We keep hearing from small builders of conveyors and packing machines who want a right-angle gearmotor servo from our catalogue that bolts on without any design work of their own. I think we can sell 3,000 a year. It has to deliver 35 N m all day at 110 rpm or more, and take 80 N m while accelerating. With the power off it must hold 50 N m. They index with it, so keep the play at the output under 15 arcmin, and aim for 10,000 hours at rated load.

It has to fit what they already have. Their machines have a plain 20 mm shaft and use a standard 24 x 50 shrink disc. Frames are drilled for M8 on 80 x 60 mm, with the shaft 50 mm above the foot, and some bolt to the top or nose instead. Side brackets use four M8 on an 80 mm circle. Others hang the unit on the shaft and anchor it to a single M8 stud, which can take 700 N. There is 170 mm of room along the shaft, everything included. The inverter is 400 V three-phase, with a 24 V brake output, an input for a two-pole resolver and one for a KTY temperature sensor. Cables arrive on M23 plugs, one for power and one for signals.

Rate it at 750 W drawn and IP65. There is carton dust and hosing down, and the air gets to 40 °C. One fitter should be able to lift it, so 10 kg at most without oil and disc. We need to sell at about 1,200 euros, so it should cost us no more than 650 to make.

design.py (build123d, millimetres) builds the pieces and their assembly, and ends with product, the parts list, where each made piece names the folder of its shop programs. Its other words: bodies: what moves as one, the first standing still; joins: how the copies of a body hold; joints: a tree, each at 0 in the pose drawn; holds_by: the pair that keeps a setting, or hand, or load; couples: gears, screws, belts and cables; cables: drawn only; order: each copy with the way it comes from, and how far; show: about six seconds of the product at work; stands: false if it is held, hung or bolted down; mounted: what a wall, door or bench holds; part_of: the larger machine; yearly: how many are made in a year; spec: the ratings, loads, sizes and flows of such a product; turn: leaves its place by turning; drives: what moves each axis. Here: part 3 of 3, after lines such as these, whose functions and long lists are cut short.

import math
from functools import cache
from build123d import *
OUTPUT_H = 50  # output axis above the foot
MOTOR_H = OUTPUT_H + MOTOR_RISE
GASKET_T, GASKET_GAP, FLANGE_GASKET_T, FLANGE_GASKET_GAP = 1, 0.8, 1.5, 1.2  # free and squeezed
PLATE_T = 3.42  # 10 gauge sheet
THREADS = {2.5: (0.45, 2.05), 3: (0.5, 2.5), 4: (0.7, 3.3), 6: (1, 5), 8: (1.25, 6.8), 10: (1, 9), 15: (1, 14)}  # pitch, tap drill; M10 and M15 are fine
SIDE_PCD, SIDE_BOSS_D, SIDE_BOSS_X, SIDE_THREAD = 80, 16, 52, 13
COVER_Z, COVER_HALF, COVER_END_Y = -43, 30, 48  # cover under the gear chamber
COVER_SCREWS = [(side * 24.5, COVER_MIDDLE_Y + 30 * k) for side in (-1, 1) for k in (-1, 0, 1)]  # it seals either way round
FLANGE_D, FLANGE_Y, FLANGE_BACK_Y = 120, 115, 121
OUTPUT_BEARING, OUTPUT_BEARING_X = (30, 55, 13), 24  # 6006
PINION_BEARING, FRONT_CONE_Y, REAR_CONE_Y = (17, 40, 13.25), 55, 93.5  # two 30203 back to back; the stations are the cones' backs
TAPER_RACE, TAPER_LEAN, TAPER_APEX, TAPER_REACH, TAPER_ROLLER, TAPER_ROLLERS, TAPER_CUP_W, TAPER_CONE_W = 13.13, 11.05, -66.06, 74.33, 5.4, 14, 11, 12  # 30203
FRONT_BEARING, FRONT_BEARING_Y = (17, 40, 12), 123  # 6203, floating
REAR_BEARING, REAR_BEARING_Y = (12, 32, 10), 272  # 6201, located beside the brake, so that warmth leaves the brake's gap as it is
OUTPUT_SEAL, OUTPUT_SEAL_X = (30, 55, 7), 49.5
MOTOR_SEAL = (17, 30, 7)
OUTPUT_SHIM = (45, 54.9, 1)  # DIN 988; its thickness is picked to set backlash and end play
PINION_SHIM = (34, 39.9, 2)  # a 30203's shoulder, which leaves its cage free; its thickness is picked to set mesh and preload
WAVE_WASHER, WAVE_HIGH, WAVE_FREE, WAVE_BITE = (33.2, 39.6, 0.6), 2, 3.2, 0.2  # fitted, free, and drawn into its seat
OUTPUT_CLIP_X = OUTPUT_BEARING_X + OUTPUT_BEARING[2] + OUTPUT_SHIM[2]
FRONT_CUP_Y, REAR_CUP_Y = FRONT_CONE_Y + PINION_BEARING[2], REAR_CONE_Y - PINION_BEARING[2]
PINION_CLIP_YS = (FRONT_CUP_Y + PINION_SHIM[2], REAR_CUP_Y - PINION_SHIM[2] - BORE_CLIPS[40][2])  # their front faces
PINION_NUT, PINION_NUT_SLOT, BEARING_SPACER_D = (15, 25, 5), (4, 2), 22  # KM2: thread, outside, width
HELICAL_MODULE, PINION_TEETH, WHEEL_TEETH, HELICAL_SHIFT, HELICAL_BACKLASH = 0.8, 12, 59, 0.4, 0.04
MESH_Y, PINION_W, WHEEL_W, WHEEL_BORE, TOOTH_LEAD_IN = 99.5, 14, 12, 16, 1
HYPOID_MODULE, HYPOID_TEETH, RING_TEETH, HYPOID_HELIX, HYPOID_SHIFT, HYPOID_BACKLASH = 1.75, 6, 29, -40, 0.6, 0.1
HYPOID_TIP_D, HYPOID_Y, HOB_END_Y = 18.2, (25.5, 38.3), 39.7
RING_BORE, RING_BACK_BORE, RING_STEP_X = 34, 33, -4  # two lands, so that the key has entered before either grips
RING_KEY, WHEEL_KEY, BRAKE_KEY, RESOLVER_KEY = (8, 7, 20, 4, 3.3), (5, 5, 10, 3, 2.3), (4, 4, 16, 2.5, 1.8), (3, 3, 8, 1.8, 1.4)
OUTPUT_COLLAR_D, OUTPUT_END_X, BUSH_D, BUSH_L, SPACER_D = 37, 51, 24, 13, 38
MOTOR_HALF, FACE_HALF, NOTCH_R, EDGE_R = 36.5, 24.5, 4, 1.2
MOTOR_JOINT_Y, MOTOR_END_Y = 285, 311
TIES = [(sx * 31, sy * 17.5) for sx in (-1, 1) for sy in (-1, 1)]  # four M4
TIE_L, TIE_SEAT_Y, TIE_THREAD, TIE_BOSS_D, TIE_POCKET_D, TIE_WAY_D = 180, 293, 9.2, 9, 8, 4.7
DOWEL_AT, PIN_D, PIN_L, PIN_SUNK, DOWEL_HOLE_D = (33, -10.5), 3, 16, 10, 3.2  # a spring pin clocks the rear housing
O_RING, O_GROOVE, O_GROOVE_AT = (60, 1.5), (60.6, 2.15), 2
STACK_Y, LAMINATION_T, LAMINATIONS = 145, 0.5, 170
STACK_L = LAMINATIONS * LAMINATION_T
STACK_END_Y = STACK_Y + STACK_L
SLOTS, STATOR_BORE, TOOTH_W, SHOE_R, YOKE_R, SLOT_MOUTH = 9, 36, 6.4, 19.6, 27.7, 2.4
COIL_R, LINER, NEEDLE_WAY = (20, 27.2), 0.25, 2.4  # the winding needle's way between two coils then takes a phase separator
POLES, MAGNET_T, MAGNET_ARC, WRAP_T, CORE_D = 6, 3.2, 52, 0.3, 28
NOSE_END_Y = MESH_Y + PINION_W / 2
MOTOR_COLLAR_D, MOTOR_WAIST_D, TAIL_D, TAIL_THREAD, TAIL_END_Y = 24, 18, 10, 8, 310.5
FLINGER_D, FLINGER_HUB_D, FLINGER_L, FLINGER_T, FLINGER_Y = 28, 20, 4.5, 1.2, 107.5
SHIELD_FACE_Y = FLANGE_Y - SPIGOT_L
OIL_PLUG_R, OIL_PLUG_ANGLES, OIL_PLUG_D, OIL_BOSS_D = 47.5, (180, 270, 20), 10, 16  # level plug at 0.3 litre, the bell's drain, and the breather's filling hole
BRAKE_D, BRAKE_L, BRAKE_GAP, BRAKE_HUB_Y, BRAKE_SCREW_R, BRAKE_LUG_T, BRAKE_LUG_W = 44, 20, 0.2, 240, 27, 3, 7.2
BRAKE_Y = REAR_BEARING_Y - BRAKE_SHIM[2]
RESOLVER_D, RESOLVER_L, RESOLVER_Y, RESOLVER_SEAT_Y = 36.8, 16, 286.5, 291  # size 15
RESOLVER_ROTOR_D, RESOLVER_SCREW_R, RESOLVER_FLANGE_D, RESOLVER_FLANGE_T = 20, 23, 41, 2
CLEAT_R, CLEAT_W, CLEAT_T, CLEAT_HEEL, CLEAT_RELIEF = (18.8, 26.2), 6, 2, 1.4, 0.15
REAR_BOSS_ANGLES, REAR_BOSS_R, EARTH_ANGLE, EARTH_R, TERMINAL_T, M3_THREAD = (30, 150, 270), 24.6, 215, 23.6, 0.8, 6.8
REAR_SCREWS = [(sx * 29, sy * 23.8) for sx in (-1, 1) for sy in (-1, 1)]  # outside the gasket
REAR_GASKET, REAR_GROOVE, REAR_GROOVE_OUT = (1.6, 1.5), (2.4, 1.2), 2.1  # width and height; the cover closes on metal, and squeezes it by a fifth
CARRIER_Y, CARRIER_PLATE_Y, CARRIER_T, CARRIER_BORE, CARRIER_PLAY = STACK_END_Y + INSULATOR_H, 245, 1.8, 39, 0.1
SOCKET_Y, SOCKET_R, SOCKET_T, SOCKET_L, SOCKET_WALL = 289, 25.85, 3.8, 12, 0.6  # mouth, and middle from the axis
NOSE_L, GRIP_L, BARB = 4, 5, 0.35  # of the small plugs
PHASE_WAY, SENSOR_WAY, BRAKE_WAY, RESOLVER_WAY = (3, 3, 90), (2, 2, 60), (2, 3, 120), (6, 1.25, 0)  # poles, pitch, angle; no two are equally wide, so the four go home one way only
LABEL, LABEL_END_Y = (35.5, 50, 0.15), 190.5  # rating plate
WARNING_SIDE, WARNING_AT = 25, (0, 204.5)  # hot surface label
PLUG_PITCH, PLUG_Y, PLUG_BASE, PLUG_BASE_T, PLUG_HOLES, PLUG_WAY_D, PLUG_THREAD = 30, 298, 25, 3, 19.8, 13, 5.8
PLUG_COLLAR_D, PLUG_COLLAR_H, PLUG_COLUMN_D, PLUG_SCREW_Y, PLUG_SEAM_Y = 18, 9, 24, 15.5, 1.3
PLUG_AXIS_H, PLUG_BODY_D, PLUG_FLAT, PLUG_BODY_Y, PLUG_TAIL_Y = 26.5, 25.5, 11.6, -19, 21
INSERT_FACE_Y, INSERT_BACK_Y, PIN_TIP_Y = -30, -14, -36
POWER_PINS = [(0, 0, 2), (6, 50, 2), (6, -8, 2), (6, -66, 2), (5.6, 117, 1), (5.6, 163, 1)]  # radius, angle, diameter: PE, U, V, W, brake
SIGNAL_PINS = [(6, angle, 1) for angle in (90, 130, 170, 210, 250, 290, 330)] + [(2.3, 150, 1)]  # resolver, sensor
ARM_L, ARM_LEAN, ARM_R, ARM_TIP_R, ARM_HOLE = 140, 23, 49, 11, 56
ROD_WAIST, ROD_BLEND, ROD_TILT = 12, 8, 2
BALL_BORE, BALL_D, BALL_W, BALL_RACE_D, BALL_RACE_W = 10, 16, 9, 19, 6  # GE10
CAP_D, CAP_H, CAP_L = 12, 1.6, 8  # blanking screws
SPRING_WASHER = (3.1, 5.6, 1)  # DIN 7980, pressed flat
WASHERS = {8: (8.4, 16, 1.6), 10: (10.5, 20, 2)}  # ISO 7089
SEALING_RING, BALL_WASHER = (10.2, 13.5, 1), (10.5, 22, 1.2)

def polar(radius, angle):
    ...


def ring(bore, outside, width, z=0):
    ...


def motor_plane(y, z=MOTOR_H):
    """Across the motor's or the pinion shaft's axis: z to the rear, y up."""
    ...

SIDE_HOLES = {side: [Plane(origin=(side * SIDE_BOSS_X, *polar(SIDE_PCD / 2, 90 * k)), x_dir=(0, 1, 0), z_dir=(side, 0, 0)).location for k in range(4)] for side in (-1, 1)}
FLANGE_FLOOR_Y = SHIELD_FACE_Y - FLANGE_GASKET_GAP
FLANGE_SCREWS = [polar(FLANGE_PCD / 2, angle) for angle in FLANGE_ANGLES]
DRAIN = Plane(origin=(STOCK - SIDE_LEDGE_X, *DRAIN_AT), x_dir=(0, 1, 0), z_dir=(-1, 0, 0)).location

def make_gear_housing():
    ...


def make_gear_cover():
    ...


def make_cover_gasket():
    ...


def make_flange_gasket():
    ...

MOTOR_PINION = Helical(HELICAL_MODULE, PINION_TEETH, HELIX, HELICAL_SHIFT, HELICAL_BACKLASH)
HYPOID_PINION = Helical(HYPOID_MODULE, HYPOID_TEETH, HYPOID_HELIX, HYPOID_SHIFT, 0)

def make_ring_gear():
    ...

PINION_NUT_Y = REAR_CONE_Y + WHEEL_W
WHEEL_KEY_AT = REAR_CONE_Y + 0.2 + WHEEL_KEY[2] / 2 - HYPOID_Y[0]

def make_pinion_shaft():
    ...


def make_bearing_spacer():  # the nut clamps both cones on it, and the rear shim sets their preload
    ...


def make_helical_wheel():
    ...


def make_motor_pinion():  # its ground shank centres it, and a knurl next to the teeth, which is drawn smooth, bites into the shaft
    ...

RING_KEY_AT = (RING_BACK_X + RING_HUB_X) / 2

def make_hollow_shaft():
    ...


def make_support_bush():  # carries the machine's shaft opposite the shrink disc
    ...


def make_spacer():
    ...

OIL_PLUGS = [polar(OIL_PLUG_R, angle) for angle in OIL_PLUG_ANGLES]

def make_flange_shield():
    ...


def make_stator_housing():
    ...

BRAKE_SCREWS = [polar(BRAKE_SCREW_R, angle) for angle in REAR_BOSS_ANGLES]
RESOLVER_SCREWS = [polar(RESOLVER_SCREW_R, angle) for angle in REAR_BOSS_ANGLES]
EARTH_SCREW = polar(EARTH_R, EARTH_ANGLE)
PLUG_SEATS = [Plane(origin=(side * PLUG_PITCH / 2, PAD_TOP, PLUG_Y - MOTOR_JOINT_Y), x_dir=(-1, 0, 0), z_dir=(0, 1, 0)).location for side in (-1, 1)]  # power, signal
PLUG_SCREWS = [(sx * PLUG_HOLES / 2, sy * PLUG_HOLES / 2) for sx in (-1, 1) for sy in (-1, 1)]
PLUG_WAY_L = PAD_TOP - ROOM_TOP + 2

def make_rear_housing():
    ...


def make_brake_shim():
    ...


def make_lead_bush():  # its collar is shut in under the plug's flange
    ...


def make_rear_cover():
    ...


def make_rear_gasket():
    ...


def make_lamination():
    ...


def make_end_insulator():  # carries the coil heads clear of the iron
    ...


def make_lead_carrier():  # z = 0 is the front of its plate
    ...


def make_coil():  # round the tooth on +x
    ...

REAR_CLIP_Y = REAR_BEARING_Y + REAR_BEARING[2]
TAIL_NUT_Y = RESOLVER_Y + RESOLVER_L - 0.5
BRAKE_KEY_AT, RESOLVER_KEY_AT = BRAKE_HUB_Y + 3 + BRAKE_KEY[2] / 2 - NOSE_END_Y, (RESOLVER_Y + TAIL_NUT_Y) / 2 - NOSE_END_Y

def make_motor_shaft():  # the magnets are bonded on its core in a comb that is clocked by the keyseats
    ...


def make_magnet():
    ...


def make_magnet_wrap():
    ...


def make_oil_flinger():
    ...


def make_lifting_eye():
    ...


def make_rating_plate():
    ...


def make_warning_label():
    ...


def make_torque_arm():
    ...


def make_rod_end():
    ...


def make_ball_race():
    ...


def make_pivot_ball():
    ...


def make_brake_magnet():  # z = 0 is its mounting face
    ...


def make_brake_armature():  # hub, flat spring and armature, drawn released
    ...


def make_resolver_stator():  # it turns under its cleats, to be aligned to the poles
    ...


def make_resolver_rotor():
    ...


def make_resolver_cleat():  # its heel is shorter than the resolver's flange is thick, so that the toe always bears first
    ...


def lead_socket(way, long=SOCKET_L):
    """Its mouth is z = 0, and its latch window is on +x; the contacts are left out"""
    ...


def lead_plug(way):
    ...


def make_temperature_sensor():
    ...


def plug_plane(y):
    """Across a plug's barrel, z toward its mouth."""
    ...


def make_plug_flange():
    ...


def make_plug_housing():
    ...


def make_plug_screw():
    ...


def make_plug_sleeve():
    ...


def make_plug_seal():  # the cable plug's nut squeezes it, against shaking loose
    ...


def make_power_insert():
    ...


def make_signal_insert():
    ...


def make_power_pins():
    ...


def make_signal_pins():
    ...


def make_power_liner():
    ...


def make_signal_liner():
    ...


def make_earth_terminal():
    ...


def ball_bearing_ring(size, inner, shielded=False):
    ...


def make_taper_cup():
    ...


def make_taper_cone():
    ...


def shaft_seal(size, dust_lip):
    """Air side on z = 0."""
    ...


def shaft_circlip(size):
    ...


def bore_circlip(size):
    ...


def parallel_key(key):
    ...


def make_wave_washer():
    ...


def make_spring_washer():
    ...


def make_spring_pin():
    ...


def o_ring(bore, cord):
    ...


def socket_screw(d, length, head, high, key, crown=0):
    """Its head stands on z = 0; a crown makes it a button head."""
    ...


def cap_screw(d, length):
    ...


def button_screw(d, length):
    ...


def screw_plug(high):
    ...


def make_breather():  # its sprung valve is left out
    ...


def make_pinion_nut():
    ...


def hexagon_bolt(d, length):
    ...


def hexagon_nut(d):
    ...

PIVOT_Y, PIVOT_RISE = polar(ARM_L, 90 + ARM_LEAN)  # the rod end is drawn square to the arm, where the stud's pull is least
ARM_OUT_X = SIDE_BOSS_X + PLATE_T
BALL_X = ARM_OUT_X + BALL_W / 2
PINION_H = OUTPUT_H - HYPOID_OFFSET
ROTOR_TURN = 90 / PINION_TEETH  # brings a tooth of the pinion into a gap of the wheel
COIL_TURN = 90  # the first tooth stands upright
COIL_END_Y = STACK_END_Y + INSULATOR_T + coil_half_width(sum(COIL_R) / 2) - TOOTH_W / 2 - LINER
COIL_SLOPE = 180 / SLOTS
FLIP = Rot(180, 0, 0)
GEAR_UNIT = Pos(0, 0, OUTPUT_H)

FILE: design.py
def on_output(x):
    return Plane(origin=(x, 0, OUTPUT_H), x_dir=(0, 1, 0), z_dir=(1, 0, 0)).location


def on_pivot(x):
    return Pos(0, PIVOT_Y, PIVOT_RISE) * on_output(x)


def on_pinion(y):
    return motor_plane(y, PINION_H).location


def on_motor(y):
    return motor_plane(y).location


def on_rotor(y):
    return on_motor(y) * Rot(0, 0, ROTOR_TURN)


def on_stator(y):
    return on_motor(y) * Rot(0, 0, COIL_TURN)


def in_keyseat(key, shaft_d):
    return Pos(shaft_d / 2 - key[3], 0) * Rot(0, 90, 0)


POWER_PLUG, SIGNAL_PLUG = (on_motor(MOTOR_JOINT_Y) * seat for seat in PLUG_SEATS)
BOTH_PLUGS = (POWER_PLUG, SIGNAL_PLUG)
AT_INSERT = plug_plane(INSERT_FACE_Y).location
SENSOR = on_stator(COIL_END_Y) * Rot(0, 0, -360 / SLOTS) * Pos(sum(COIL_R) / 2, 0, 0) * Rot(0, -COIL_SLOPE, 0)
EARTH = on_motor(RESOLVER_SEAT_Y) * Pos(*EARTH_SCREW) * Rot(0, 0, EARTH_ANGLE - 105)
BRAKE_SOCKET_L, RESOLVER_SOCKET_L = SOCKET_Y - BRAKE_Y + 6, 6
PHASE_MOUTH, SENSOR_MOUTH, BRAKE_MOUTH, RESOLVER_MOUTH = (on_motor(y) * Rot(0, 0, way[2]) * Pos(radius, 0) for way, radius, y in (
    (PHASE_WAY, SOCKET_R, SOCKET_Y), (SENSOR_WAY, SOCKET_R, SOCKET_Y), (BRAKE_WAY, (BRAKE_D + SOCKET_T) / 2, SOCKET_Y),
    (RESOLVER_WAY, (RESOLVER_D + SOCKET_T) / 2, RESOLVER_SEAT_Y + RESOLVER_FLANGE_T + RESOLVER_SOCKET_L)))


# ==== Leads


def motor_point(x, up, y):
    return Vector(-x, y, MOTOR_H + up)


def round_motor(radius, angle, y):
    return motor_point(*polar(radius, angle), y)


def coil_end(k, side, rise=0):
    """Where a coil's wire begins (side -1) or ends (side 1) on its rear head."""
    return round_motor(sum(COIL_R) / 2, COIL_TURN + 360 * k / SLOTS + 6 * side, COIL_END_Y + rise)


def lead(d, colour, *points):
    ways = [(points[min(k + 1, len(points) - 1)] - points[max(k - 1, 0)]).normalized() for k in range(len(points))]
    return {"d": d, "finish": colour, "through": [["frame", list(point), list(way)] for point, way in zip(points, ways)]}


def to_pin(plug, pin):
    """Up through the pad and round the plug's elbow to the back of a pin."""
    x, up = polar(*pin[:2])
    back = INSERT_BACK_Y + 2
    rise = [(0.6 * x, 0.6 * up, z) for z in (-PLUG_WAY_L - 2, -4, 6, PLUG_AXIS_H + up - 9)]
    way = (*rise, (0.9 * x, back + 4, PLUG_AXIS_H + up - 0.3), (x, back, PLUG_AXIS_H + up))
    return [(plug * Pos(*point)).position for point in way]


def on_pole(mouth, way, pole, *stations):
    """Points in line with one pole of a socket, measured from its mouth."""
    return [(mouth * Pos(0, (pole - (way[0] - 1) / 2) * way[1], z)).position for z in stations]


def in_trough(mouth, way, pole):
    """Through the carrier's plate and along its trough to the back of the socket."""
    return on_pole(mouth, way, pole, CARRIER_PLATE_Y - SOCKET_Y, CARRIER_PLATE_Y + 4 - SOCKET_Y, -SOCKET_L - 4, -SOCKET_L)


def from_plug(mouth, way, pole):
    return on_pole(mouth, way, pole, GRIP_L, GRIP_L + 2)


def coil_link(first, second, level):
    """Joins the end of one coil to the beginning of a later one, behind the coil heads."""
    start, end = COIL_TURN + 360 * first / SLOTS + 6, COIL_TURN + 360 * second / SLOTS - 6
    bow = [round_motor(YOKE_R - 1, start + (end - start) * k / 7, COIL_END_Y + 3.5 + 1.3 * level) for k in range(1, 7)]
    return lead(1, "copper", coil_end(first, 1), coil_end(first, 1, 2), *bow, coil_end(second, -1, 2), coil_end(second, -1))


def star_link(k):
    peak = round_motor(sum(COIL_R) / 2, COIL_TURN + 360 * (k + 0.5) / SLOTS + 6, COIL_END_Y + 6)
    return lead(1, "copper", coil_end(k, 1), coil_end(k, 1, 1), peak, coil_end(k + 1, 1, 1), coil_end(k + 1, 1))


def phase_bow(k):
    """From the first coil of a phase, inside the links, to under the trough."""
    return [round_motor(COIL_R[0] + 1 + k, angle, COIL_END_Y + 3 + 1.8 * k) for angle in range(COIL_TURN + 40 * k - 20, COIL_TURN + 10, -15)]


def all_leads():
    phase_colours, pair_colours = ("black plastic", "red plastic", "blue plastic"), ("pink plastic", "grey plastic", "red plastic", "blue plastic", "yellow plastic", "brown plastic")
    winding = [coil_link(k, k + 3, k % 3) for k in range(6)] + [star_link(6), star_link(7)]
    winding += [lead(1.6, colour, coil_end(k, -1), coil_end(k, -1, 2), *phase_bow(k), *in_trough(PHASE_MOUTH, PHASE_WAY, k)) for k, colour in enumerate(phase_colours)]
    winding += [lead(1, "white plastic", *[(SENSOR * Pos(x, 0, z)).position for z in (2, 3)], *in_trough(SENSOR_MOUTH, SENSOR_WAY, k)) for k, x in enumerate((1.2, -1.2))]
    phases = [lead(1.6, colour, *from_plug(PHASE_MOUTH, PHASE_WAY, k), round_motor(SOCKET_R + 2.5, 100 + 5 * k, PLUG_Y + 3 - k), *to_pin(POWER_PLUG, POWER_PINS[1 + k])) for k, colour in enumerate(phase_colours)]
    brake = [lead(1.2, "yellow plastic", *from_plug(BRAKE_MOUTH, BRAKE_WAY, k), round_motor(SOCKET_R + 2, BRAKE_WAY[2] - 2 + 5 * k, PLUG_Y + 1), *to_pin(POWER_PLUG, POWER_PINS[4 + k])) for k in range(2)]
    earth = [lead(1.6, "green plastic", *[(EARTH * Pos(x, 0, 1.6)).position for x in (10, 12)], *[round_motor(EARTH_R, angle, PLUG_Y + y) for angle, y in ((168, 1), (150, 3.5), (130, 3.5))],
                  *to_pin(POWER_PLUG, POWER_PINS[0]))]
    sensor = [lead(1, "white plastic", *from_plug(SENSOR_MOUTH, SENSOR_WAY, k), round_motor(SOCKET_R + 3, SENSOR_WAY[2] + 4 * k, PLUG_Y + 1), *to_pin(SIGNAL_PLUG, SIGNAL_PINS[6 + k])) for k in range(2)]
    resolver = [lead(1, colour, *from_plug(RESOLVER_MOUTH, RESOLVER_WAY, k), *[round_motor(21.5 + 1.3 * (k % 3), angle, PLUG_Y + y + 1.3 * (k // 3)) for angle, y in ((28, 9.5), (52, 7))],
                     *to_pin(SIGNAL_PLUG, SIGNAL_PINS[k])) for k, colour in enumerate(pair_colours)]
    return winding + phases + brake + earth + sensor + resolver


if __name__ == "__main__":
    lamination, coil, magnet, insulator = make_lamination(), make_coil(), make_magnet(), make_end_insulator()
    output_outer, output_inner = ball_bearing_ring(OUTPUT_BEARING, False), ball_bearing_ring(OUTPUT_BEARING, True)
    taper_cup, taper_cone = make_taper_cup(), make_taper_cone()
    output_shim, output_clip, output_seal, bore_clip = ring(*OUTPUT_SHIM), bore_circlip(55), shaft_seal(OUTPUT_SEAL, True), bore_circlip(40)

    plug_housing, plug_screw, plug_sleeve, plug_seal = make_plug_housing(), make_plug_screw(), make_plug_sleeve(), make_plug_seal()
    washer_8, spigot_ring = ring(*WASHERS[8]), o_ring(*O_RING)
    output_rings = (on_output(-OUTPUT_BEARING_X) * FLIP, on_output(OUTPUT_BEARING_X))
    taper_rings = (on_pinion(FRONT_CUP_Y) * FLIP, on_pinion(REAR_CUP_Y))
    arm_holes = [GEAR_UNIT * hole for hole in SIDE_HOLES[1]]
    oil_holes = [GEAR_UNIT * DRAIN, *[on_motor(FLANGE_BACK_Y) * Pos(*at) for at in OIL_PLUGS]]
    pinion_shim, cleat = ring(*PINION_SHIM), make_resolver_cleat()
    cover_z = COVER_Z - GASKET_GAP - PLATE_T
    assembly = Compound(children=[
        GEAR_UNIT * make_gear_housing(),  # Gear housing-1
        GEAR_UNIT * Pos(0, 0, COVER_Z - GASKET_T) * make_cover_gasket(),  # Cover gasket-1
        GEAR_UNIT * Pos(0, 0, cover_z) * make_gear_cover(),  # Gear cover-1
        *[GEAR_UNIT * Pos(*at, cover_z) * FLIP * button_screw(4, 12) for at in COVER_SCREWS],  # Cover screw
        *[GEAR_UNIT * hole * socket_screw(8, CAP_L, CAP_D, CAP_H, 4) for hole in SIDE_HOLES[-1]],  # Blanking screw
        on_output(0) * make_hollow_shaft(),  # Hollow shaft-1
        on_output(OUTPUT_END_X - BUSH_L) * make_support_bush(),  # Support bush-1
        on_output(0) * make_ring_gear(),  # Ring gear-1
        on_output(RING_KEY_AT) * in_keyseat(RING_KEY, RING_BORE) * parallel_key(RING_KEY),  # Ring gear key-1
        on_output(-OUTPUT_BEARING_X) * make_spacer(),  # Spacer-1
        *[place * output_outer for place in output_rings],  # Output bearing outer ring
        *[place * output_inner for place in output_rings],  # Output bearing inner ring
        *[place * Pos(0, 0, OUTPUT_BEARING[2]) * output_shim for place in output_rings],  # Output shim
        *[place * Pos(0, 0, OUTPUT_CLIP_X - OUTPUT_BEARING_X) * output_clip for place in output_rings],  # Output circlip
        *[place * Pos(0, 0, OUTPUT_SEAL_X - OUTPUT_BEARING_X) * FLIP * output_seal for place in output_rings],  # Output seal
        on_pinion(HYPOID_Y[0]) * make_pinion_shaft(),  # Pinion shaft-1
        *[place * taper_cup for place in taper_rings],  # Taper bearing outer ring
        *[place * taper_cone for place in taper_rings],  # Taper bearing inner ring
        *[place * FLIP * pinion_shim for place in taper_rings],  # Pinion shim
        *[on_pinion(y) * Rot(0, 0, 180) * bore_clip for y in PINION_CLIP_YS],  # Bore circlip
        on_pinion(FRONT_CONE_Y + TAPER_CONE_W) * make_bearing_spacer(),  # Bearing spacer-1
        on_pinion(HYPOID_Y[0] + WHEEL_KEY_AT) * in_keyseat(WHEEL_KEY, WHEEL_BORE) * parallel_key(WHEEL_KEY),  # Wheel key-1
        on_pinion(REAR_CONE_Y) * make_helical_wheel(),  # Helical wheel-1
        on_pinion(PINION_NUT_Y) * make_pinion_nut(),  # Pinion nut-1
        on_motor(FLANGE_FLOOR_Y) * make_flange_gasket(),  # Flange gasket-1
        on_motor(SHIELD_FACE_Y) * make_flange_shield(),  # Flange shield-1
        on_motor(FLANGE_BACK_Y) * make_lifting_eye(),  # Lifting eye-1
        *[on_motor(FLANGE_BACK_Y + PLATE_T) * Pos(*at) * cap_screw(6, 25) for at in FLANGE_SCREWS[:2]],  # Eye screw
        *[on_motor(FLANGE_BACK_Y) * Pos(*at) * cap_screw(6, 20) for at in FLANGE_SCREWS[2:]],  # Flange screw
        *[place * ring(*SEALING_RING) for place in oil_holes],  # Sealing ring
        *[place * Pos(0, 0, SEALING_RING[2]) * screw_plug(3) for place in oil_holes[:-1]],  # Oil plug
        oil_holes[-1] * Pos(0, 0, SEALING_RING[2]) * make_breather(),  # Breather-1
        on_motor(SHIELD_FACE_Y + MOTOR_SEAL[2]) * FLIP * shaft_seal(MOTOR_SEAL, False),  # Motor seal-1
        on_motor(FRONT_BEARING_Y) * ball_bearing_ring(FRONT_BEARING, False, shielded=True),  # Front bearing outer ring-1
        on_rotor(FRONT_BEARING_Y) * ball_bearing_ring(FRONT_BEARING, True),  # Front bearing inner ring-1
        on_motor(FRONT_BEARING_Y - WAVE_HIGH - WAVE_BITE) * make_wave_washer(),  # Wave washer-1
        on_rotor(NOSE_END_Y) * make_motor_shaft(),  # Motor shaft-1
        on_rotor(NOSE_END_Y - PINION_W) * make_motor_pinion(),  # Motor pinion-1
        on_rotor(FLINGER_Y) * make_oil_flinger(),  # Oil flinger-1
        *[on_rotor(y) * Rot(0, 0, 360 * k / POLES) * magnet for y in (STACK_Y, STACK_Y + STACK_L / 2) for k in range(POLES)],  # Magnet
        on_rotor(STACK_Y) * make_magnet_wrap(),  # Magnet wrap-1
        on_motor(FLANGE_BACK_Y) * make_stator_housing(),  # Stator housing-1
        on_motor(FLANGE_BACK_Y + O_GROOVE_AT + O_GROOVE[1] / 2) * spigot_ring,  # Spigot O-ring-1
        on_motor(MOTOR_JOINT_Y - O_GROOVE_AT - O_GROOVE[1] / 2) * spigot_ring,  # Spigot O-ring-2
        *[on_stator(STACK_Y + k * LAMINATION_T) * lamination for k in range(LAMINATIONS)],  # Lamination
        on_stator(STACK_Y) * FLIP * insulator,  # End insulator-1
        on_stator(STACK_END_Y) * insulator,  # End insulator-2
        *[on_stator(STACK_Y + STACK_L / 2) * Rot(0, 0, 360 * k / SLOTS) * coil for k in range(SLOTS)],  # Coil
        SENSOR * make_temperature_sensor(),  # Temperature sensor-1
        on_motor(CARRIER_PLATE_Y) * make_lead_carrier(),  # Lead carrier-1
        PHASE_MOUTH * lead_socket(PHASE_WAY),  # Phase socket-1
        SENSOR_MOUTH * lead_socket(SENSOR_WAY),  # Sensor socket-1
        Pos(0, LABEL_END_Y - LABEL[1] / 2, MOTOR_H + MOTOR_HALF) * make_rating_plate(),  # Rating plate-1
        Pos(*WARNING_AT, MOTOR_H + MOTOR_HALF) * make_warning_label(),  # Warning label-1
        on_motor(MOTOR_JOINT_Y) * make_rear_housing(),  # Rear housing-1
        *[on_motor(TIE_SEAT_Y) * Pos(*at) * cap_screw(4, TIE_L) for at in TIES],  # Tie screw
        on_motor(MOTOR_JOINT_Y + PIN_SUNK) * Pos(*DOWEL_AT) * make_spring_pin(),  # Spring pin-1
        on_motor(BRAKE_Y) * make_brake_shim(),  # Brake shim-1
        on_motor(BRAKE_Y) * make_brake_magnet(),  # Brake magnet-1
        on_rotor(BRAKE_Y) * make_brake_armature(),  # Brake armature-1
        BRAKE_MOUTH * lead_socket(BRAKE_WAY, BRAKE_SOCKET_L),  # Brake socket-1
        on_rotor(NOSE_END_Y + BRAKE_KEY_AT) * in_keyseat(BRAKE_KEY, REAR_BEARING[0]) * parallel_key(BRAKE_KEY),  # Brake key-1
        *[on_motor(BRAKE_Y - BRAKE_LUG_T) * Pos(*at) * FLIP * cap_screw(3, 8) for at in BRAKE_SCREWS],  # Brake screw
        on_motor(REAR_BEARING_Y) * ball_bearing_ring(REAR_BEARING, False, shielded=True),  # Rear bearing outer ring-1
        on_rotor(REAR_BEARING_Y) * ball_bearing_ring(REAR_BEARING, True),  # Rear bearing inner ring-1
        on_rotor(REAR_CLIP_Y) * shaft_circlip(12),  # Rear circlip-1
        on_motor(RESOLVER_Y) * make_resolver_stator(),  # Resolver stator-1
        on_rotor(RESOLVER_Y) * make_resolver_rotor(),  # Resolver rotor-1
        RESOLVER_MOUTH * lead_socket(RESOLVER_WAY, RESOLVER_SOCKET_L),  # Resolver socket-1
        on_rotor(NOSE_END_Y + RESOLVER_KEY_AT) * in_keyseat(RESOLVER_KEY, TAIL_D) * parallel_key(RESOLVER_KEY),  # Resolver key-1
        on_rotor(TAIL_NUT_Y) * washer_8,  # Tail washer-1
        on_rotor(TAIL_NUT_Y + WASHERS[8][2]) * hexagon_nut(8),  # Tail nut-1
        *[on_motor(RESOLVER_SEAT_Y) * Rot(0, 0, angle) * cleat for angle in REAR_BOSS_ANGLES],  # Resolver cleat
        *[on_motor(RESOLVER_SEAT_Y + RESOLVER_FLANGE_T + CLEAT_T) * Pos(*at) * cap_screw(3, 10) for at in RESOLVER_SCREWS],  # Resolver screw
        EARTH * make_earth_terminal(),  # Earth terminal-1
        EARTH * Pos(0, 0, TERMINAL_T) * make_spring_washer(),  # Earth lock washer-1
        EARTH * Pos(0, 0, TERMINAL_T + SPRING_WASHER[2]) * cap_screw(3, 6),  # Earth screw-1
        PHASE_MOUTH * lead_plug(PHASE_WAY),  # Phase plug-1
        SENSOR_MOUTH * lead_plug(SENSOR_WAY),  # Sensor plug-1
        BRAKE_MOUTH * lead_plug(BRAKE_WAY),  # Brake plug-1
        RESOLVER_MOUTH * lead_plug(RESOLVER_WAY),  # Resolver plug-1
        on_motor(MOTOR_END_Y - REAR_GROOVE[1]) * make_rear_gasket(),  # Rear gasket-1
        on_motor(MOTOR_END_Y) * make_rear_cover(),  # Rear cover-1
        *[on_motor(MOTOR_END_Y + PLATE_T) * Pos(*at) * button_screw(3, 10) for at in REAR_SCREWS],  # Rear cover screw
        *[plug * Pos(0, 0, 0.6) * o_ring(17, 1.5) for plug in BOTH_PLUGS],  # Plug O-ring
        *[plug * make_lead_bush() for plug in BOTH_PLUGS],  # Lead bush
        *[plug * make_plug_flange() for plug in BOTH_PLUGS],  # Plug flange
        *[plug * Pos(*at, PLUG_BASE_T) * cap_screw(2.5, 8) for plug in BOTH_PLUGS for at in PLUG_SCREWS],  # Plug base screw
        POWER_PLUG * plug_housing,  # Power plug housing-1
        POWER_PLUG * Pos(0, PLUG_SCREW_Y, PLUG_AXIS_H + PLUG_FLAT) * plug_screw,  # Power plug lid stud-1
        POWER_PLUG * plug_plane(PLUG_BODY_Y).location * plug_sleeve,  # Power plug sleeve-1
        POWER_PLUG * plug_plane(PLUG_BODY_Y - 1.25).location * plug_seal,  # Power plug seal-1
        POWER_PLUG * AT_INSERT * make_power_liner(),  # Power plug liner-1
        POWER_PLUG * AT_INSERT * make_power_insert(),  # Power plug insert-1
        POWER_PLUG * AT_INSERT * make_power_pins(),  # Power plug pins-1
        SIGNAL_PLUG * plug_housing,  # Signal plug housing-1
        SIGNAL_PLUG * Pos(0, PLUG_SCREW_Y, PLUG_AXIS_H + PLUG_FLAT) * plug_screw,  # Signal plug lid stud-1
        SIGNAL_PLUG * plug_plane(PLUG_BODY_Y).location * plug_sleeve,  # Signal plug sleeve-1
        SIGNAL_PLUG * plug_plane(PLUG_BODY_Y - 1.25).location * plug_seal,  # Signal plug seal-1
        SIGNAL_PLUG * AT_INSERT * make_signal_liner(),  # Signal plug liner-1
        SIGNAL_PLUG * AT_INSERT * make_signal_insert(),  # Signal plug insert-1
        SIGNAL_PLUG * AT_INSERT * make_signal_pins(),  # Signal plug pins-1
        on_output(SIDE_BOSS_X) * Rot(0, 0, 90 + ARM_LEAN) * make_torque_arm(),  # Torque arm-1
        *[hole * Pos(0, 0, PLATE_T) * washer_8 for hole in arm_holes],  # Arm washer
        *[hole * Pos(0, 0, PLATE_T + WASHERS[8][2]) * Rot(0, 0, 20) * hexagon_bolt(8, 16) for hole in arm_holes],  # Arm screw
        on_pivot(BALL_X) * Rot(0, 0, ARM_LEAN) * make_rod_end(),  # Rod end-1
        on_pivot(BALL_X) * make_ball_race(),  # Ball race-1
        on_pivot(BALL_X) * make_pivot_ball(),  # Pivot ball-1
        on_pivot(SIDE_BOSS_X - WASHERS[10][2]) * ring(*WASHERS[10]),  # Pivot washer-1
        on_pivot(ARM_OUT_X + BALL_W) * ring(*BALL_WASHER),  # Ball washer-1
        on_pivot(SIDE_BOSS_X - WASHERS[10][2]) * Rot(0, 0, 30) * FLIP * hexagon_bolt(10, 25),  # Pivot bolt-1
        on_pivot(ARM_OUT_X + BALL_W + BALL_WASHER[2]) * hexagon_nut(10),  # Pivot nut-1
    ])


# ==== The product

RATIO = WHEEL_TEETH / PINION_TEETH * RING_TEETH / HYPOID_TEETH
# The motor gives 2.4 N m at standstill and 2 N m for good at full speed; the inverter holds its 10.3 N m peak down to the gears' limit
MOTOR_NM, MOTOR_RPM, EFFICIENCY, GEAR_LIMIT_NM = 2, 3000, 0.9, 80
UP, DOWN, LEFT, RIGHT, FRONT, REAR = [0, 0, 1], [0, 0, -1], [-1, 0, 0], [1, 0, 0], [0, -1, 0], [0, 1, 0]


def copies(name, count):
    return [f"{name}-{k + 1}" for k in range(count)]


def put(names, way=None, travel=30, **more):
    return {"put": names if isinstance(names, list) else [names], **({"from": way, "travel": travel} if way else {}), **more}


def made(folder, material, finish):
    return {"folder": folder, "material": material, "finish": finish}


def bought(name, material, finish, grams, **more):
    return {"bought": name, "material": material, "finish": finish, "grams": grams, **more}


def male_thread(d, pitch, length):
    return [{"male": True, "d": d, "pitch": pitch, "from": [0, 0, 0], "to": [0, 0, -length]}]


def plug_pieces(kind, name, liner, insert, pin_grams):
    return {
        f"{kind} plug housing": bought(name, "zinc", "black paint", 58),
        f"{kind} plug lid stud": bought(name, "stainless steel 304", "bright steel", 0.3),
        f"{kind} plug sleeve": bought(name, "brass", "nickel", 13),
        f"{kind} plug seal": bought(name, "rubber FKM", "#5d6461 rubber", 0.5),
        f"{kind} plug liner": bought(name, "PBT-GF30 V0", liner, 3),
        f"{kind} plug insert": bought(name, "PBT-GF30 V0", insert, 5),
        f"{kind} plug pins": bought(name, "brass", "gold", pin_grams),
    }


def plug_copies(kind):
    return [f"{kind} plug {part}-1" for part in ("housing", "lid stud", "sleeve", "seal", "liner", "insert", "pins")]


def connector(kind, rating, grams):
    return {f"{kind} {part}": bought(f"keyed and latched {part}, {rating}", "PA46 V0", "white plastic", grams) for part in ("socket", "plug")}


def outward(angle):
    return list(round_motor(1, angle, 0) - round_motor(0, 0, 0))


def bearing(name, k=1):
    return [f"{name} bearing outer ring-{k}", f"{name} bearing inner ring-{k}"]


PAINT, GEAR_STEEL, BEARING_STEEL = "#26262a paint", "case-hardening steel 16MnCr5", "bearing steel 100Cr6"
BRAKE = "permanent magnet holding brake 2.4 N m, 24 V 7 W, bore 12, 44 x 32, with socket"
RESOLVER = "frameless resolver size 15, two poles, 7 V 7 kHz, bore 10 with keyway, with socket"
BALL_JOINT = "spherical plain bearing GE10, 10 x 19 x 9, PTFE lined"
SMALL_PLUGS = ("Phase", "Sensor", "Brake", "Resolver")
LAMINATION_COPIES, MAGNET_COPIES, COIL_COPIES = copies("Lamination", LAMINATIONS), copies("Magnet", 2 * POLES), copies("Coil", SLOTS)

product = {
    "name": "Right-angle servo gearmotor",
    "yearly": 3000,
    "pieces": {
        "Gear housing": made("gear_housing", "aluminium A380", PAINT),
        "Gear cover": made("gear_cover", "mild steel S235", PAINT),
        "Cover gasket": made("cover_gasket", "rubber NBR", "black rubber"),
        "Flange gasket": made("flange_gasket", "rubber FKM", "black rubber"),
        "Rear gasket": made("rear_gasket", "rubber FKM", "black rubber"),
        "Hollow shaft": made("hollow_shaft", "steel C45", "ground steel"),
        "Support bush": made("support_bush", "phosphor bronze", "bronze"),
        "Spacer": made("spacer", "free-cutting steel 11SMnPb30", "bright steel"),
        "Bearing spacer": made("bearing_spacer", "steel C45", "bright steel"),
        "Ring gear": made("ring_gear", GEAR_STEEL, "blackened steel"),
        "Pinion shaft": made("pinion_shaft", GEAR_STEEL, "steel"),
        "Helical wheel": made("helical_wheel", GEAR_STEEL, "steel"),
        "Motor pinion": made("motor_pinion", GEAR_STEEL, "steel"),
        "Oil flinger": made("oil_flinger", "free-cutting steel 11SMnPb30", "bright steel"),
        "Flange shield": made("flange_shield", "aluminium A380", PAINT),
        "Lifting eye": made("lifting_eye", "structural steel S355", PAINT),
        "Stator housing": made("stator_housing", "aluminium 6063-T6", PAINT),
        "Lamination": made("lamination", "electrical steel M400-50A", "grey steel"),
        "End insulator": made("end_insulator", "PPS-GF40", "#e4dcc0 plastic"),
        "Motor shaft": made("motor_shaft", "steel C45", "ground steel"),
        "Lead carrier": made("lead_carrier", "PPS-GF40", "#e4dcc0 plastic"),
        "Rear housing": made("rear_housing", "aluminium A380", PAINT),
        "Brake shim": made("brake_shim", "stainless steel 304", "bright steel"),
        "Rear cover": made("rear_cover", "mild steel S235", PAINT),
        "Torque arm": made("torque_arm", "structural steel S355", "zinc steel"),
        "Rod end": made("rod_end", "steel C45", "zinc steel"),
        # Three coils a phase give 2.4 N m at 1.7 A and 260 V at 3000 rpm. Wire, liner and separators are bought and wound in place; each coil is drawn as one block
        "Coil": bought("motor winding of enamelled copper wire 0.425, class F, 84 turns on an aramid liner, with phase separator, 400 V 1.7 A", "copper", "copper", 22.5),
        "Magnet": bought("neodymium arc magnet N38SH, 28 x 34.4 x 42.5, 52 degrees", "neodymium", "nickel", 14.4),
        "Magnet wrap": bought("glass fibre banding tape 0.3, resin bonded", "glass fibre", "#c9c08a plastic", 4.9),
        "Temperature sensor": bought("temperature sensor KTY84-130", "silicon in a sleeve", "white plastic", 0.2),
        "Brake magnet": bought(BRAKE, "steel", "zinc steel", 182),
        "Brake armature": bought(BRAKE, "steel", "blackened steel", 90),
        "Brake socket": bought(BRAKE, "PA46 V0", "white plastic", 0.8),
        "Resolver stator": bought(RESOLVER, "laminated steel and copper", "steel", 70),
        "Resolver rotor": bought(RESOLVER, "laminated steel and copper", "copper", 24),
        "Resolver socket": bought(RESOLVER, "PA46 V0", "white plastic", 0.3),
        "Resolver cleat": bought("servo mounting cleat for a 2 mm flange, M3", "stainless steel 304", "bright steel", 0.7),
        **connector("Phase", "3 poles, pitch 3, 600 V 10 A", 0.6),
        **connector("Sensor", "2 poles, pitch 2, 250 V 3 A", 0.2),
        "Brake plug": bought("keyed and latched plug, 2 poles, pitch 3, 600 V 10 A", "PA46 V0", "white plastic", 0.3),
        "Resolver plug": bought("keyed and latched plug, 6 poles, pitch 1.25, 50 V 1 A", "PA46 V0", "white plastic", 0.4),
        **plug_pieces("Power", "angled M23 x 1 power receptacle, rotatable, 8 places, 630 V 30 A", "#9a4650 plastic", "#54262e plastic", 2.8),
        **plug_pieces("Signal", "angled M23 x 1 signal receptacle, rotatable, 12 places, 160 V 7 A", "#93ab6c plastic", "#efe9dc plastic", 1.3),
        "Lead bush": bought("insulating collar bush 13 x 5.5, collar 16", "PA46 V0", "white plastic", 0.2),
        "Plug flange": bought("mounting flange 25 x 25 for a rotatable M23 receptacle", "zinc", "black paint", 10),
        "Earth terminal": bought("ring terminal 1 mm2, M3", "copper", "tin", 0.5),
        "Rating plate": bought("self-adhesive rating plate 35 x 50", "PET", "#e8e8ea plastic", 0.4),
        "Warning label": bought("self-adhesive warning label, hot surface, 25", "PET", "#f0a83a plastic", 0.06),
        "Output bearing outer ring": bought("ball bearing 6006, 30 x 55 x 13", BEARING_STEEL, "ground steel", 62),
        "Output bearing inner ring": bought("ball bearing 6006, 30 x 55 x 13", BEARING_STEEL, "ground steel", 55),
        "Taper bearing outer ring": bought("taper roller bearing 30203, 17 x 40 x 13.25", BEARING_STEEL, "ground steel", 25),
        "Taper bearing inner ring": bought("taper roller bearing 30203, 17 x 40 x 13.25", BEARING_STEEL, "ground steel", 50),
        "Front bearing outer ring": bought("ball bearing 6203-2Z, 17 x 40 x 12", BEARING_STEEL, "ground steel", 35),
        "Front bearing inner ring": bought("ball bearing 6203-2Z, 17 x 40 x 12", BEARING_STEEL, "ground steel", 30),
        "Rear bearing outer ring": bought("ball bearing 6201-2Z, 12 x 32 x 10", BEARING_STEEL, "ground steel", 21),
        "Rear bearing inner ring": bought("ball bearing 6201-2Z, 12 x 32 x 10", BEARING_STEEL, "ground steel", 16),
        "Ball race": bought(BALL_JOINT, BEARING_STEEL, "steel", 4),
        "Pivot ball": bought(BALL_JOINT, BEARING_STEEL, "chrome", 7),
        "Output seal": bought("rotary shaft seal 30 x 55 x 7, type AS, fkm", "rubber FKM", "black rubber", 24),
        "Motor seal": bought("rotary shaft seal 17 x 30 x 7, type A, fkm", "rubber FKM", "brown rubber", 7),
        "Spigot O-ring": {"bought": "ORING 60x1.5", "material": "rubber FKM"},
        "Plug O-ring": {"bought": "ORING 17x1.5", "material": "rubber FKM"},
        "Output shim": bought("shim ring 45 x 55 x 1, steel, DIN 988", "steel", "bright steel", 6.1),
        "Pinion shim": bought("shim ring 34 x 40 x 2, ground steel, for an outer ring", "steel", "bright steel", 5.4),
        "Wave washer": bought(f"wave spring washer for bearing 6203, 39.6 x 33.2 x 0.6, free height {WAVE_FREE}, 140 N at {WAVE_HIGH}", "spring steel", "bright steel", 1.7, flexible=True),
        "Output circlip": bought("bore circlip DIN 472 55 x 2, groove 58 x 2.15", "spring steel", "blackened spring steel", 10, flexible=True),
        "Bore circlip": bought("bore circlip DIN 472 40 x 1.75, groove 42.5 x 1.85", "spring steel", "blackened spring steel", 5, flexible=True),
        "Pinion nut": bought("slotted lock nut KM2, M15 x 1, DIN 981", "steel", "bright steel", 10, threads=[{"male": False, "d": PINION_NUT[0], "pitch": 1, "from": [0, 0, 0], "to": [0, 0, PINION_NUT[2]]}]),
        "Rear circlip": bought("shaft circlip DIN 471 12 x 1, groove 11.5 x 1.1", "spring steel", "blackened spring steel", 0.5, flexible=True),
        "Ring gear key": bought("parallel key DIN6885 A 8 x 7 x 20, steel C45", "steel C45", "bright steel", 8),
        "Wheel key": bought("parallel key DIN6885 A 5 x 5 x 10, steel C45", "steel C45", "bright steel", 1.7),
        "Brake key": bought("parallel key DIN6885 A 4 x 4 x 16, steel C45", "steel C45", "bright steel", 1.9),
        "Resolver key": bought("parallel key DIN6885 A 3 x 3 x 8, steel C45", "steel C45", "bright steel", 0.5),
        "Spring pin": bought("slotted spring pin ISO 8752 3 x 16, heavy duty, 6.32 kN", "spring steel", "oiled spring steel", 0.53, flexible=True),
        "Oil plug": bought("screw plug DIN908 M10x1, steel, hexagon socket 5", "mild steel S235", PAINT, 7.3, threads=male_thread(OIL_PLUG_D, 1, 8)),
        "Breather": bought("breather valve M10x1, opens at 0.1 bar, IP65, hexagon socket 5", "brass", "brass", 14, threads=male_thread(OIL_PLUG_D, 1, 8)),
        "Sealing ring": bought("flat sealing ring DIN 7603 10 x 13.5 x 1, copper, for M10", "copper", "copper", 0.5),
        "Blanking screw": bought("flat-head blanking screw M8 x 8, hexagon socket 4", "mild steel S235", PAINT, 4, threads=male_thread(8, THREADS[8][0], CAP_L)),
        "Cover screw": {"bought": "ISO7380 M4x12", "finish": PAINT},
        "Flange screw": {"bought": "ISO4762 M6x20", "finish": PAINT},
        "Eye screw": {"bought": "ISO4762 M6x25", "finish": PAINT},
        "Tie screw": bought(f"motor through bolt M4 x {TIE_L}, socket head, class 8.8", "bolt steel 23MnB4", "blackened steel", 18.8,
                            threads=[{"male": True, "d": 4, "pitch": 0.7, "from": [0, 0, 20 - TIE_L], "to": [0, 0, -TIE_L]}]),
        "Brake screw": {"bought": "ISO4762 M3x8"},
        "Resolver screw": {"bought": "ISO4762 M3x10"},
        "Earth lock washer": bought("spring lock washer M3, DIN 7980, square section, 3.1 x 5.6 x 1", "zinc steel", "zinc steel", 0.1),
        "Earth screw": {"bought": "ISO4762 M3x6"},
        "Rear cover screw": {"bought": "ISO7380 M3x10", "finish": PAINT},
        "Plug base screw": {"bought": "ISO4762 M2.5x8", "finish": PAINT},
        "Tail washer": {"bought": "ISO7089 M8"},
        "Tail nut": {"bought": "ISO4032 M8"},
        "Arm washer": {"bought": "ISO7089 M8", "finish": "zinc steel"},
        "Arm screw": {"bought": "ISO4017 M8x16", "finish": "zinc steel"},
        "Pivot washer": {"bought": "ISO7089 M10", "finish": "zinc steel"},
        "Ball washer": bought("thin washer 10.5 x 22 x 1.2, for M10", "steel", "blackened steel", 2.8),
        "Pivot bolt": {"bought": "ISO4017 M10x25", "finish": "zinc steel"},
        "Pivot nut": {"bought": "ISO4032 M10", "finish": "zinc steel"},
    },
    "bodies": {
        "frame": ["Gear housing-1"],
        "output shaft": ["Hollow shaft-1", "Support bush-1", "Ring gear-1", "Ring gear key-1", "Spacer-1", *copies("Output bearing inner ring", 2)],
        "pinion shaft": ["Pinion shaft-1", *copies("Taper bearing inner ring", 2), "Bearing spacer-1", "Wheel key-1", "Helical wheel-1", "Pinion nut-1"],
        "rotor": ["Motor shaft-1", "Motor pinion-1", "Oil flinger-1", "Front bearing inner ring-1", *MAGNET_COPIES, "Magnet wrap-1",
                  "Brake key-1", "Brake armature-1", "Rear bearing inner ring-1", "Rear circlip-1", "Resolver key-1", "Resolver rotor-1", "Tail washer-1", "Tail nut-1"],
        "rod end": ["Rod end-1", "Ball race-1"],
    },
    # The nuts and all screws but the earth screw are set with thread-locking adhesive, and are listed by their threads alone
    "joins": [
        *[[name, "Hollow shaft-1", "press"] for name in ("Support bush-1", "Ring gear-1", *copies("Output bearing inner ring", 2))],
        *[[name, "Pinion shaft-1", "press"] for name in ("Helical wheel-1", *copies("Taper bearing inner ring", 2))],
        *[[name, "Motor shaft-1", "press"] for name in ("Motor pinion-1", "Oil flinger-1", "Front bearing inner ring-1", "Rear bearing inner ring-1")],
        # Lip seals, like the spring pin, are drawn at their fitted size, without their oversize
        *[[name, "Gear housing-1", "press"] for name in (*copies("Output seal", 2), *copies("Taper bearing outer ring", 2))],
        ["Motor seal-1", "Flange shield-1", "press"],
        ["Ball race-1", "Rod end-1", "press"],
        ["Spring pin-1", "Rear housing-1", "press"],
        *[[name, "Motor shaft-1", "glue"] for name in MAGNET_COPIES],
        *[["Magnet wrap-1", name, "glue"] for name in MAGNET_COPIES],
        # The laminations are also varnished to each other, and the bond is cured hot, so that the housing shrinks onto it
        *[[name, "Stator housing-1", "glue"] for name in LAMINATION_COPIES],
        ["End insulator-1", LAMINATION_COPIES[0], "glue"],
        ["End insulator-2", LAMINATION_COPIES[-1], "glue"],
        *[[name, "End insulator-2", "glue"] for name in COIL_COPIES],
        ["Temperature sensor-1", COIL_COPIES[-1], "glue"],
        *[[name, "Lead carrier-1", "glue"] for name in ("End insulator-2", "Phase socket-1", "Sensor socket-1")],
        *[[f"{kind} plug-1", f"{kind} socket-1", "snap"] for kind in SMALL_PLUGS],
        *[[name, "Stator housing-1", "glue"] for name in ("Rating plate-1", "Warning label-1")],
        # Each elbow is latched on its flange's collar, where it can be swivelled by hand to aim the cable; here it is held fast
        *[[f"{kind} plug housing-1", flange, "press"] for kind, flange in zip(("Power", "Signal"), copies("Plug flange", 2))],
    ],
    "joints": [
        {"name": "output", "type": "hinge", "on": "frame", "moves": "output shaft", "at": [0, 0, OUTPUT_H], "axis": RIGHT},
        {"name": "pinion shaft", "type": "hinge", "on": "frame", "moves": "pinion shaft", "at": [0, FRONT_CONE_Y, PINION_H], "axis": REAR},
        {"name": "rotor", "type": "hinge", "on": "frame", "moves": "rotor", "at": [0, STACK_Y, MOTOR_H], "axis": REAR},
        # The rod end turns right round, and tilts until it nears the arm; the friction of its lined ball keeps it as it is left.
        {"name": "rod end", "type": "ball", "on": "frame", "moves": "rod end", "at": [BALL_X, PIVOT_Y, OUTPUT_H + PIVOT_RISE], "axis": RIGHT,
         "range": {"tilt": [-ROD_TILT, ROD_TILT], "lean": [-ROD_TILT, ROD_TILT], "turn": [-180, 180]}, "holds_by": ["Ball race-1", "Pivot ball-1"]},
    ],
    "couples": [
        {"follows": "pinion shaft", "drive": "output", "ratio": RING_TEETH / HYPOID_TEETH, "between": ["Pinion shaft-1", "Ring gear-1"]},
        {"follows": "rotor", "drive": "pinion shaft", "ratio": -WHEEL_TEETH / PINION_TEETH, "between": ["Motor pinion-1", "Helical wheel-1"]},
    ],
    "drives": [{"joint": "output", "by": ["Coil-1", "Magnet-1"], "rated": round(MOTOR_NM * RATIO * EFFICIENCY), "peak": GEAR_LIMIT_NM, "speed": MOTOR_RPM * 6 / RATIO, "brake": True}],
    # Supplies, all from the inverter in its cabinet, which has the fuses and the current limit; its stop button and safe torque off cut the phases and drop the brake:
    #   400 V three-phase, 1.7 A at standstill and 9.6 A peak: power plug pins U, V, W (30 A), three 0.5 mm2 PTFE leads, the phase plug and socket, nine coils in star
    #   protective earth: the power plug's middle pin, one 0.5 mm2 lead, the ring terminal on the rear housing, and on through bare joint faces and screws
    #   24 V 0.3 A from the brake output: the power plug's two thin pins, two leads, the plug in the brake's socket, its coil
    #   7 V 7 kHz 50 mA from the resolver input: six signal plug pins, three pairs (reference, sine, cosine), the plug in the resolver's socket, its stator
    #   2 mA from the temperature input: two signal plug pins, two leads, the sensor's plug and socket, the sensor on the last coil
    "cables": all_leads(),
    "order": [
        put("Gear housing-1"),
        put("Ring gear-1", DOWN, 100),
        {"group": "output set", "steps": [put("Hollow shaft-1"), put("Support bush-1", RIGHT), put("Ring gear key-1", REAR, 10), put(bearing("Output", 2), RIGHT, 40)]},
        put("@output set", RIGHT, 140),
        put("Spacer-1", LEFT, 70),
        put(bearing("Output", 1), LEFT, 60),
        # The housing is warmed for the cups; the pinion winds into mesh as it goes in
        {"group": "pinion set", "steps": [put("Pinion shaft-1"), put(bearing("Taper", 1), REAR, 60)]},

        put("@pinion set", REAR, 100, lead=2 * math.pi / HYPOID_PINION.twist, at=[0, FRONT_CONE_Y, PINION_H]),
        *[put(name, REAR, 55) for name in ("Pinion shim-1", "Bore circlip-1", "Bearing spacer-1", "Bore circlip-2", "Pinion shim-2")],
        put(bearing("Taper", 2), REAR, 40),
        put("Wheel key-1", LEFT, 10),
        put("Helical wheel-1", REAR, 40),  # warmed to 150 C
        put("Pinion nut-1", REAR, 20),
        *[put(f"{name}-{k}", way, 50) for k, way in ((1, LEFT), (2, RIGHT)) for name in ("Output shim", "Output circlip", "Output seal")],
        put("Cover gasket-1", DOWN),
        put("Gear cover-1", DOWN),
        put(copies("Cover screw", 6), DOWN),
        put(copies("Blanking screw", 4), LEFT),
        put("Sealing ring-1", LEFT),
        put("Oil plug-1", LEFT),
        {"group": "stator", "steps": [
            put("Stator housing-1"),
            {"group": "wound stack", "steps": [
                put(LAMINATION_COPIES[0]),
                *[put(name, REAR, 5) for name in LAMINATION_COPIES[1:]],
                put("End insulator-1", FRONT, 10),
                put("End insulator-2", REAR, 10),
                put(COIL_COPIES, in_place="wound"),
                put("Temperature sensor-1", REAR, 10),
                put("Lead carrier-1", REAR, 20),
                put("Phase socket-1", outward(PHASE_WAY[2]), 10),
                put("Sensor socket-1", outward(SENSOR_WAY[2]), 10)]},
            put("@wound stack", FRONT, 175)]},
        {"group": "rear end", "steps": [put("Rear housing-1"), put("Spring pin-1", FRONT), put("Spigot O-ring-2", FRONT)]},
        {"group": "drive end", "steps": [put("Flange shield-1"), put("Wave washer-1", REAR), put("Spigot O-ring-1", REAR)]},
        # Brake, bearing and rear housing go on the balanced rotor in the open, where the gap is gauged; the stator comes over them afterwards
        {"group": "motor", "steps": [
            put("Motor shaft-1"),
            *[put(name, outward(ROTOR_TURN + 360 * k / POLES), 10) for k, name in enumerate(MAGNET_COPIES)],
            put("Magnet wrap-1", in_place="wound"),
            put("Brake key-1", outward(ROTOR_TURN), 10),
            put(["Brake magnet-1", "Brake armature-1", "Brake socket-1"], REAR, 80),
            put(bearing("Rear"), REAR, 45),
            put("Rear circlip-1", REAR, 35),
            put("Resolver key-1", outward(ROTOR_TURN), 10),
            put("@rear end", REAR, 45),
            put("Brake shim-1", DOWN, 70),
            put(copies("Brake screw", 3), FRONT, 15),
            put("@stator", FRONT, 190),
            put(bearing("Front"), FRONT, 35),
            put("@drive end", FRONT, 35),
            put(copies("Tie screw", 4), REAR, 210),
            put("Motor seal-1", FRONT),
            put("Oil flinger-1", FRONT),
            put("Motor pinion-1", FRONT),
            put(["Resolver stator-1", "Resolver rotor-1", "Resolver socket-1"], REAR),
            put("Tail washer-1", REAR),
            put("Tail nut-1", REAR),
            put(copies("Resolver cleat", 3), REAR),
            put(copies("Resolver screw", 3), REAR),
            put("Earth terminal-1", REAR),
            put("Earth lock washer-1", REAR),
            put("Earth screw-1", REAR),
            put(copies("Lead bush", 2), UP),
            put(copies("Plug O-ring", 2), UP),
            put(copies("Plug flange", 2), UP),
            put(copies("Plug base screw", 8), UP),
            put(plug_copies("Power"), UP),
            put(plug_copies("Signal"), UP),
            put([f"{kind} plug-1" for kind in SMALL_PLUGS], REAR),
            put("Rear gasket-1", REAR),
            put("Rear cover-1", REAR),
            put(copies("Rear cover screw", 4), REAR)]},
        put("Flange gasket-1", REAR),
        put("@motor", REAR, 30, lead=2 * math.pi / MOTOR_PINION.twist, at=[0, FLANGE_Y, MOTOR_H]),
        put("Lifting eye-1", UP),
        put(copies("Eye screw", 2) + copies("Flange screw", 2), REAR),
        put(copies("Sealing ring", 4)[1:], REAR, 10),
        put([*copies("Oil plug", 3)[1:], "Breather-1"], REAR, 15),
        put(["Rating plate-1", "Warning label-1"], UP),
        put("Torque arm-1", RIGHT),
        put(copies("Arm washer", 4), RIGHT),
        put(copies("Arm screw", 4), RIGHT),
        put("Pivot washer-1", LEFT),
        put("Pivot bolt-1", LEFT),
        {"group": "rod end", "steps": [put("Rod end-1"), put(["Ball race-1", "Pivot ball-1"], RIGHT)]},
        put("@rod end", RIGHT),
        put("Ball washer-1", RIGHT),
        put("Pivot nut-1", RIGHT),
    ],
    "show": [{"move": {"output": 90}, "seconds": 0.8}, {"move": {"output": 180}, "seconds": 0.8}, {"move": {"output": 540}, "seconds": 1.8},
             {"move": {"output": 0, "rod end.turn": 60}, "seconds": 2}, {"move": {"rod end.turn": 0}, "seconds": 0.6}],
    "stands": False,
    "mounted": ["Gear housing-1"],  # by its pads; with the arm it hangs on the machine's shaft instead, anchored at the rod end
    "part_of": "conveyor",
    "spec": {
        "grams": 8200,
        "volts": 400, "watts": 750, "ip": 65,
        "loads": [{"joint": "output", "newton_metres": GEAR_LIMIT_NM},
                  {"on": "Torque arm-1", "newtons": round(GEAR_LIMIT_NM * 1000 / ARM_L), "way": [0, *polar(1, ARM_LEAN)], "at": [ARM_OUT_X, PIVOT_Y, OUTPUT_H + PIVOT_RISE]}],
    },
}
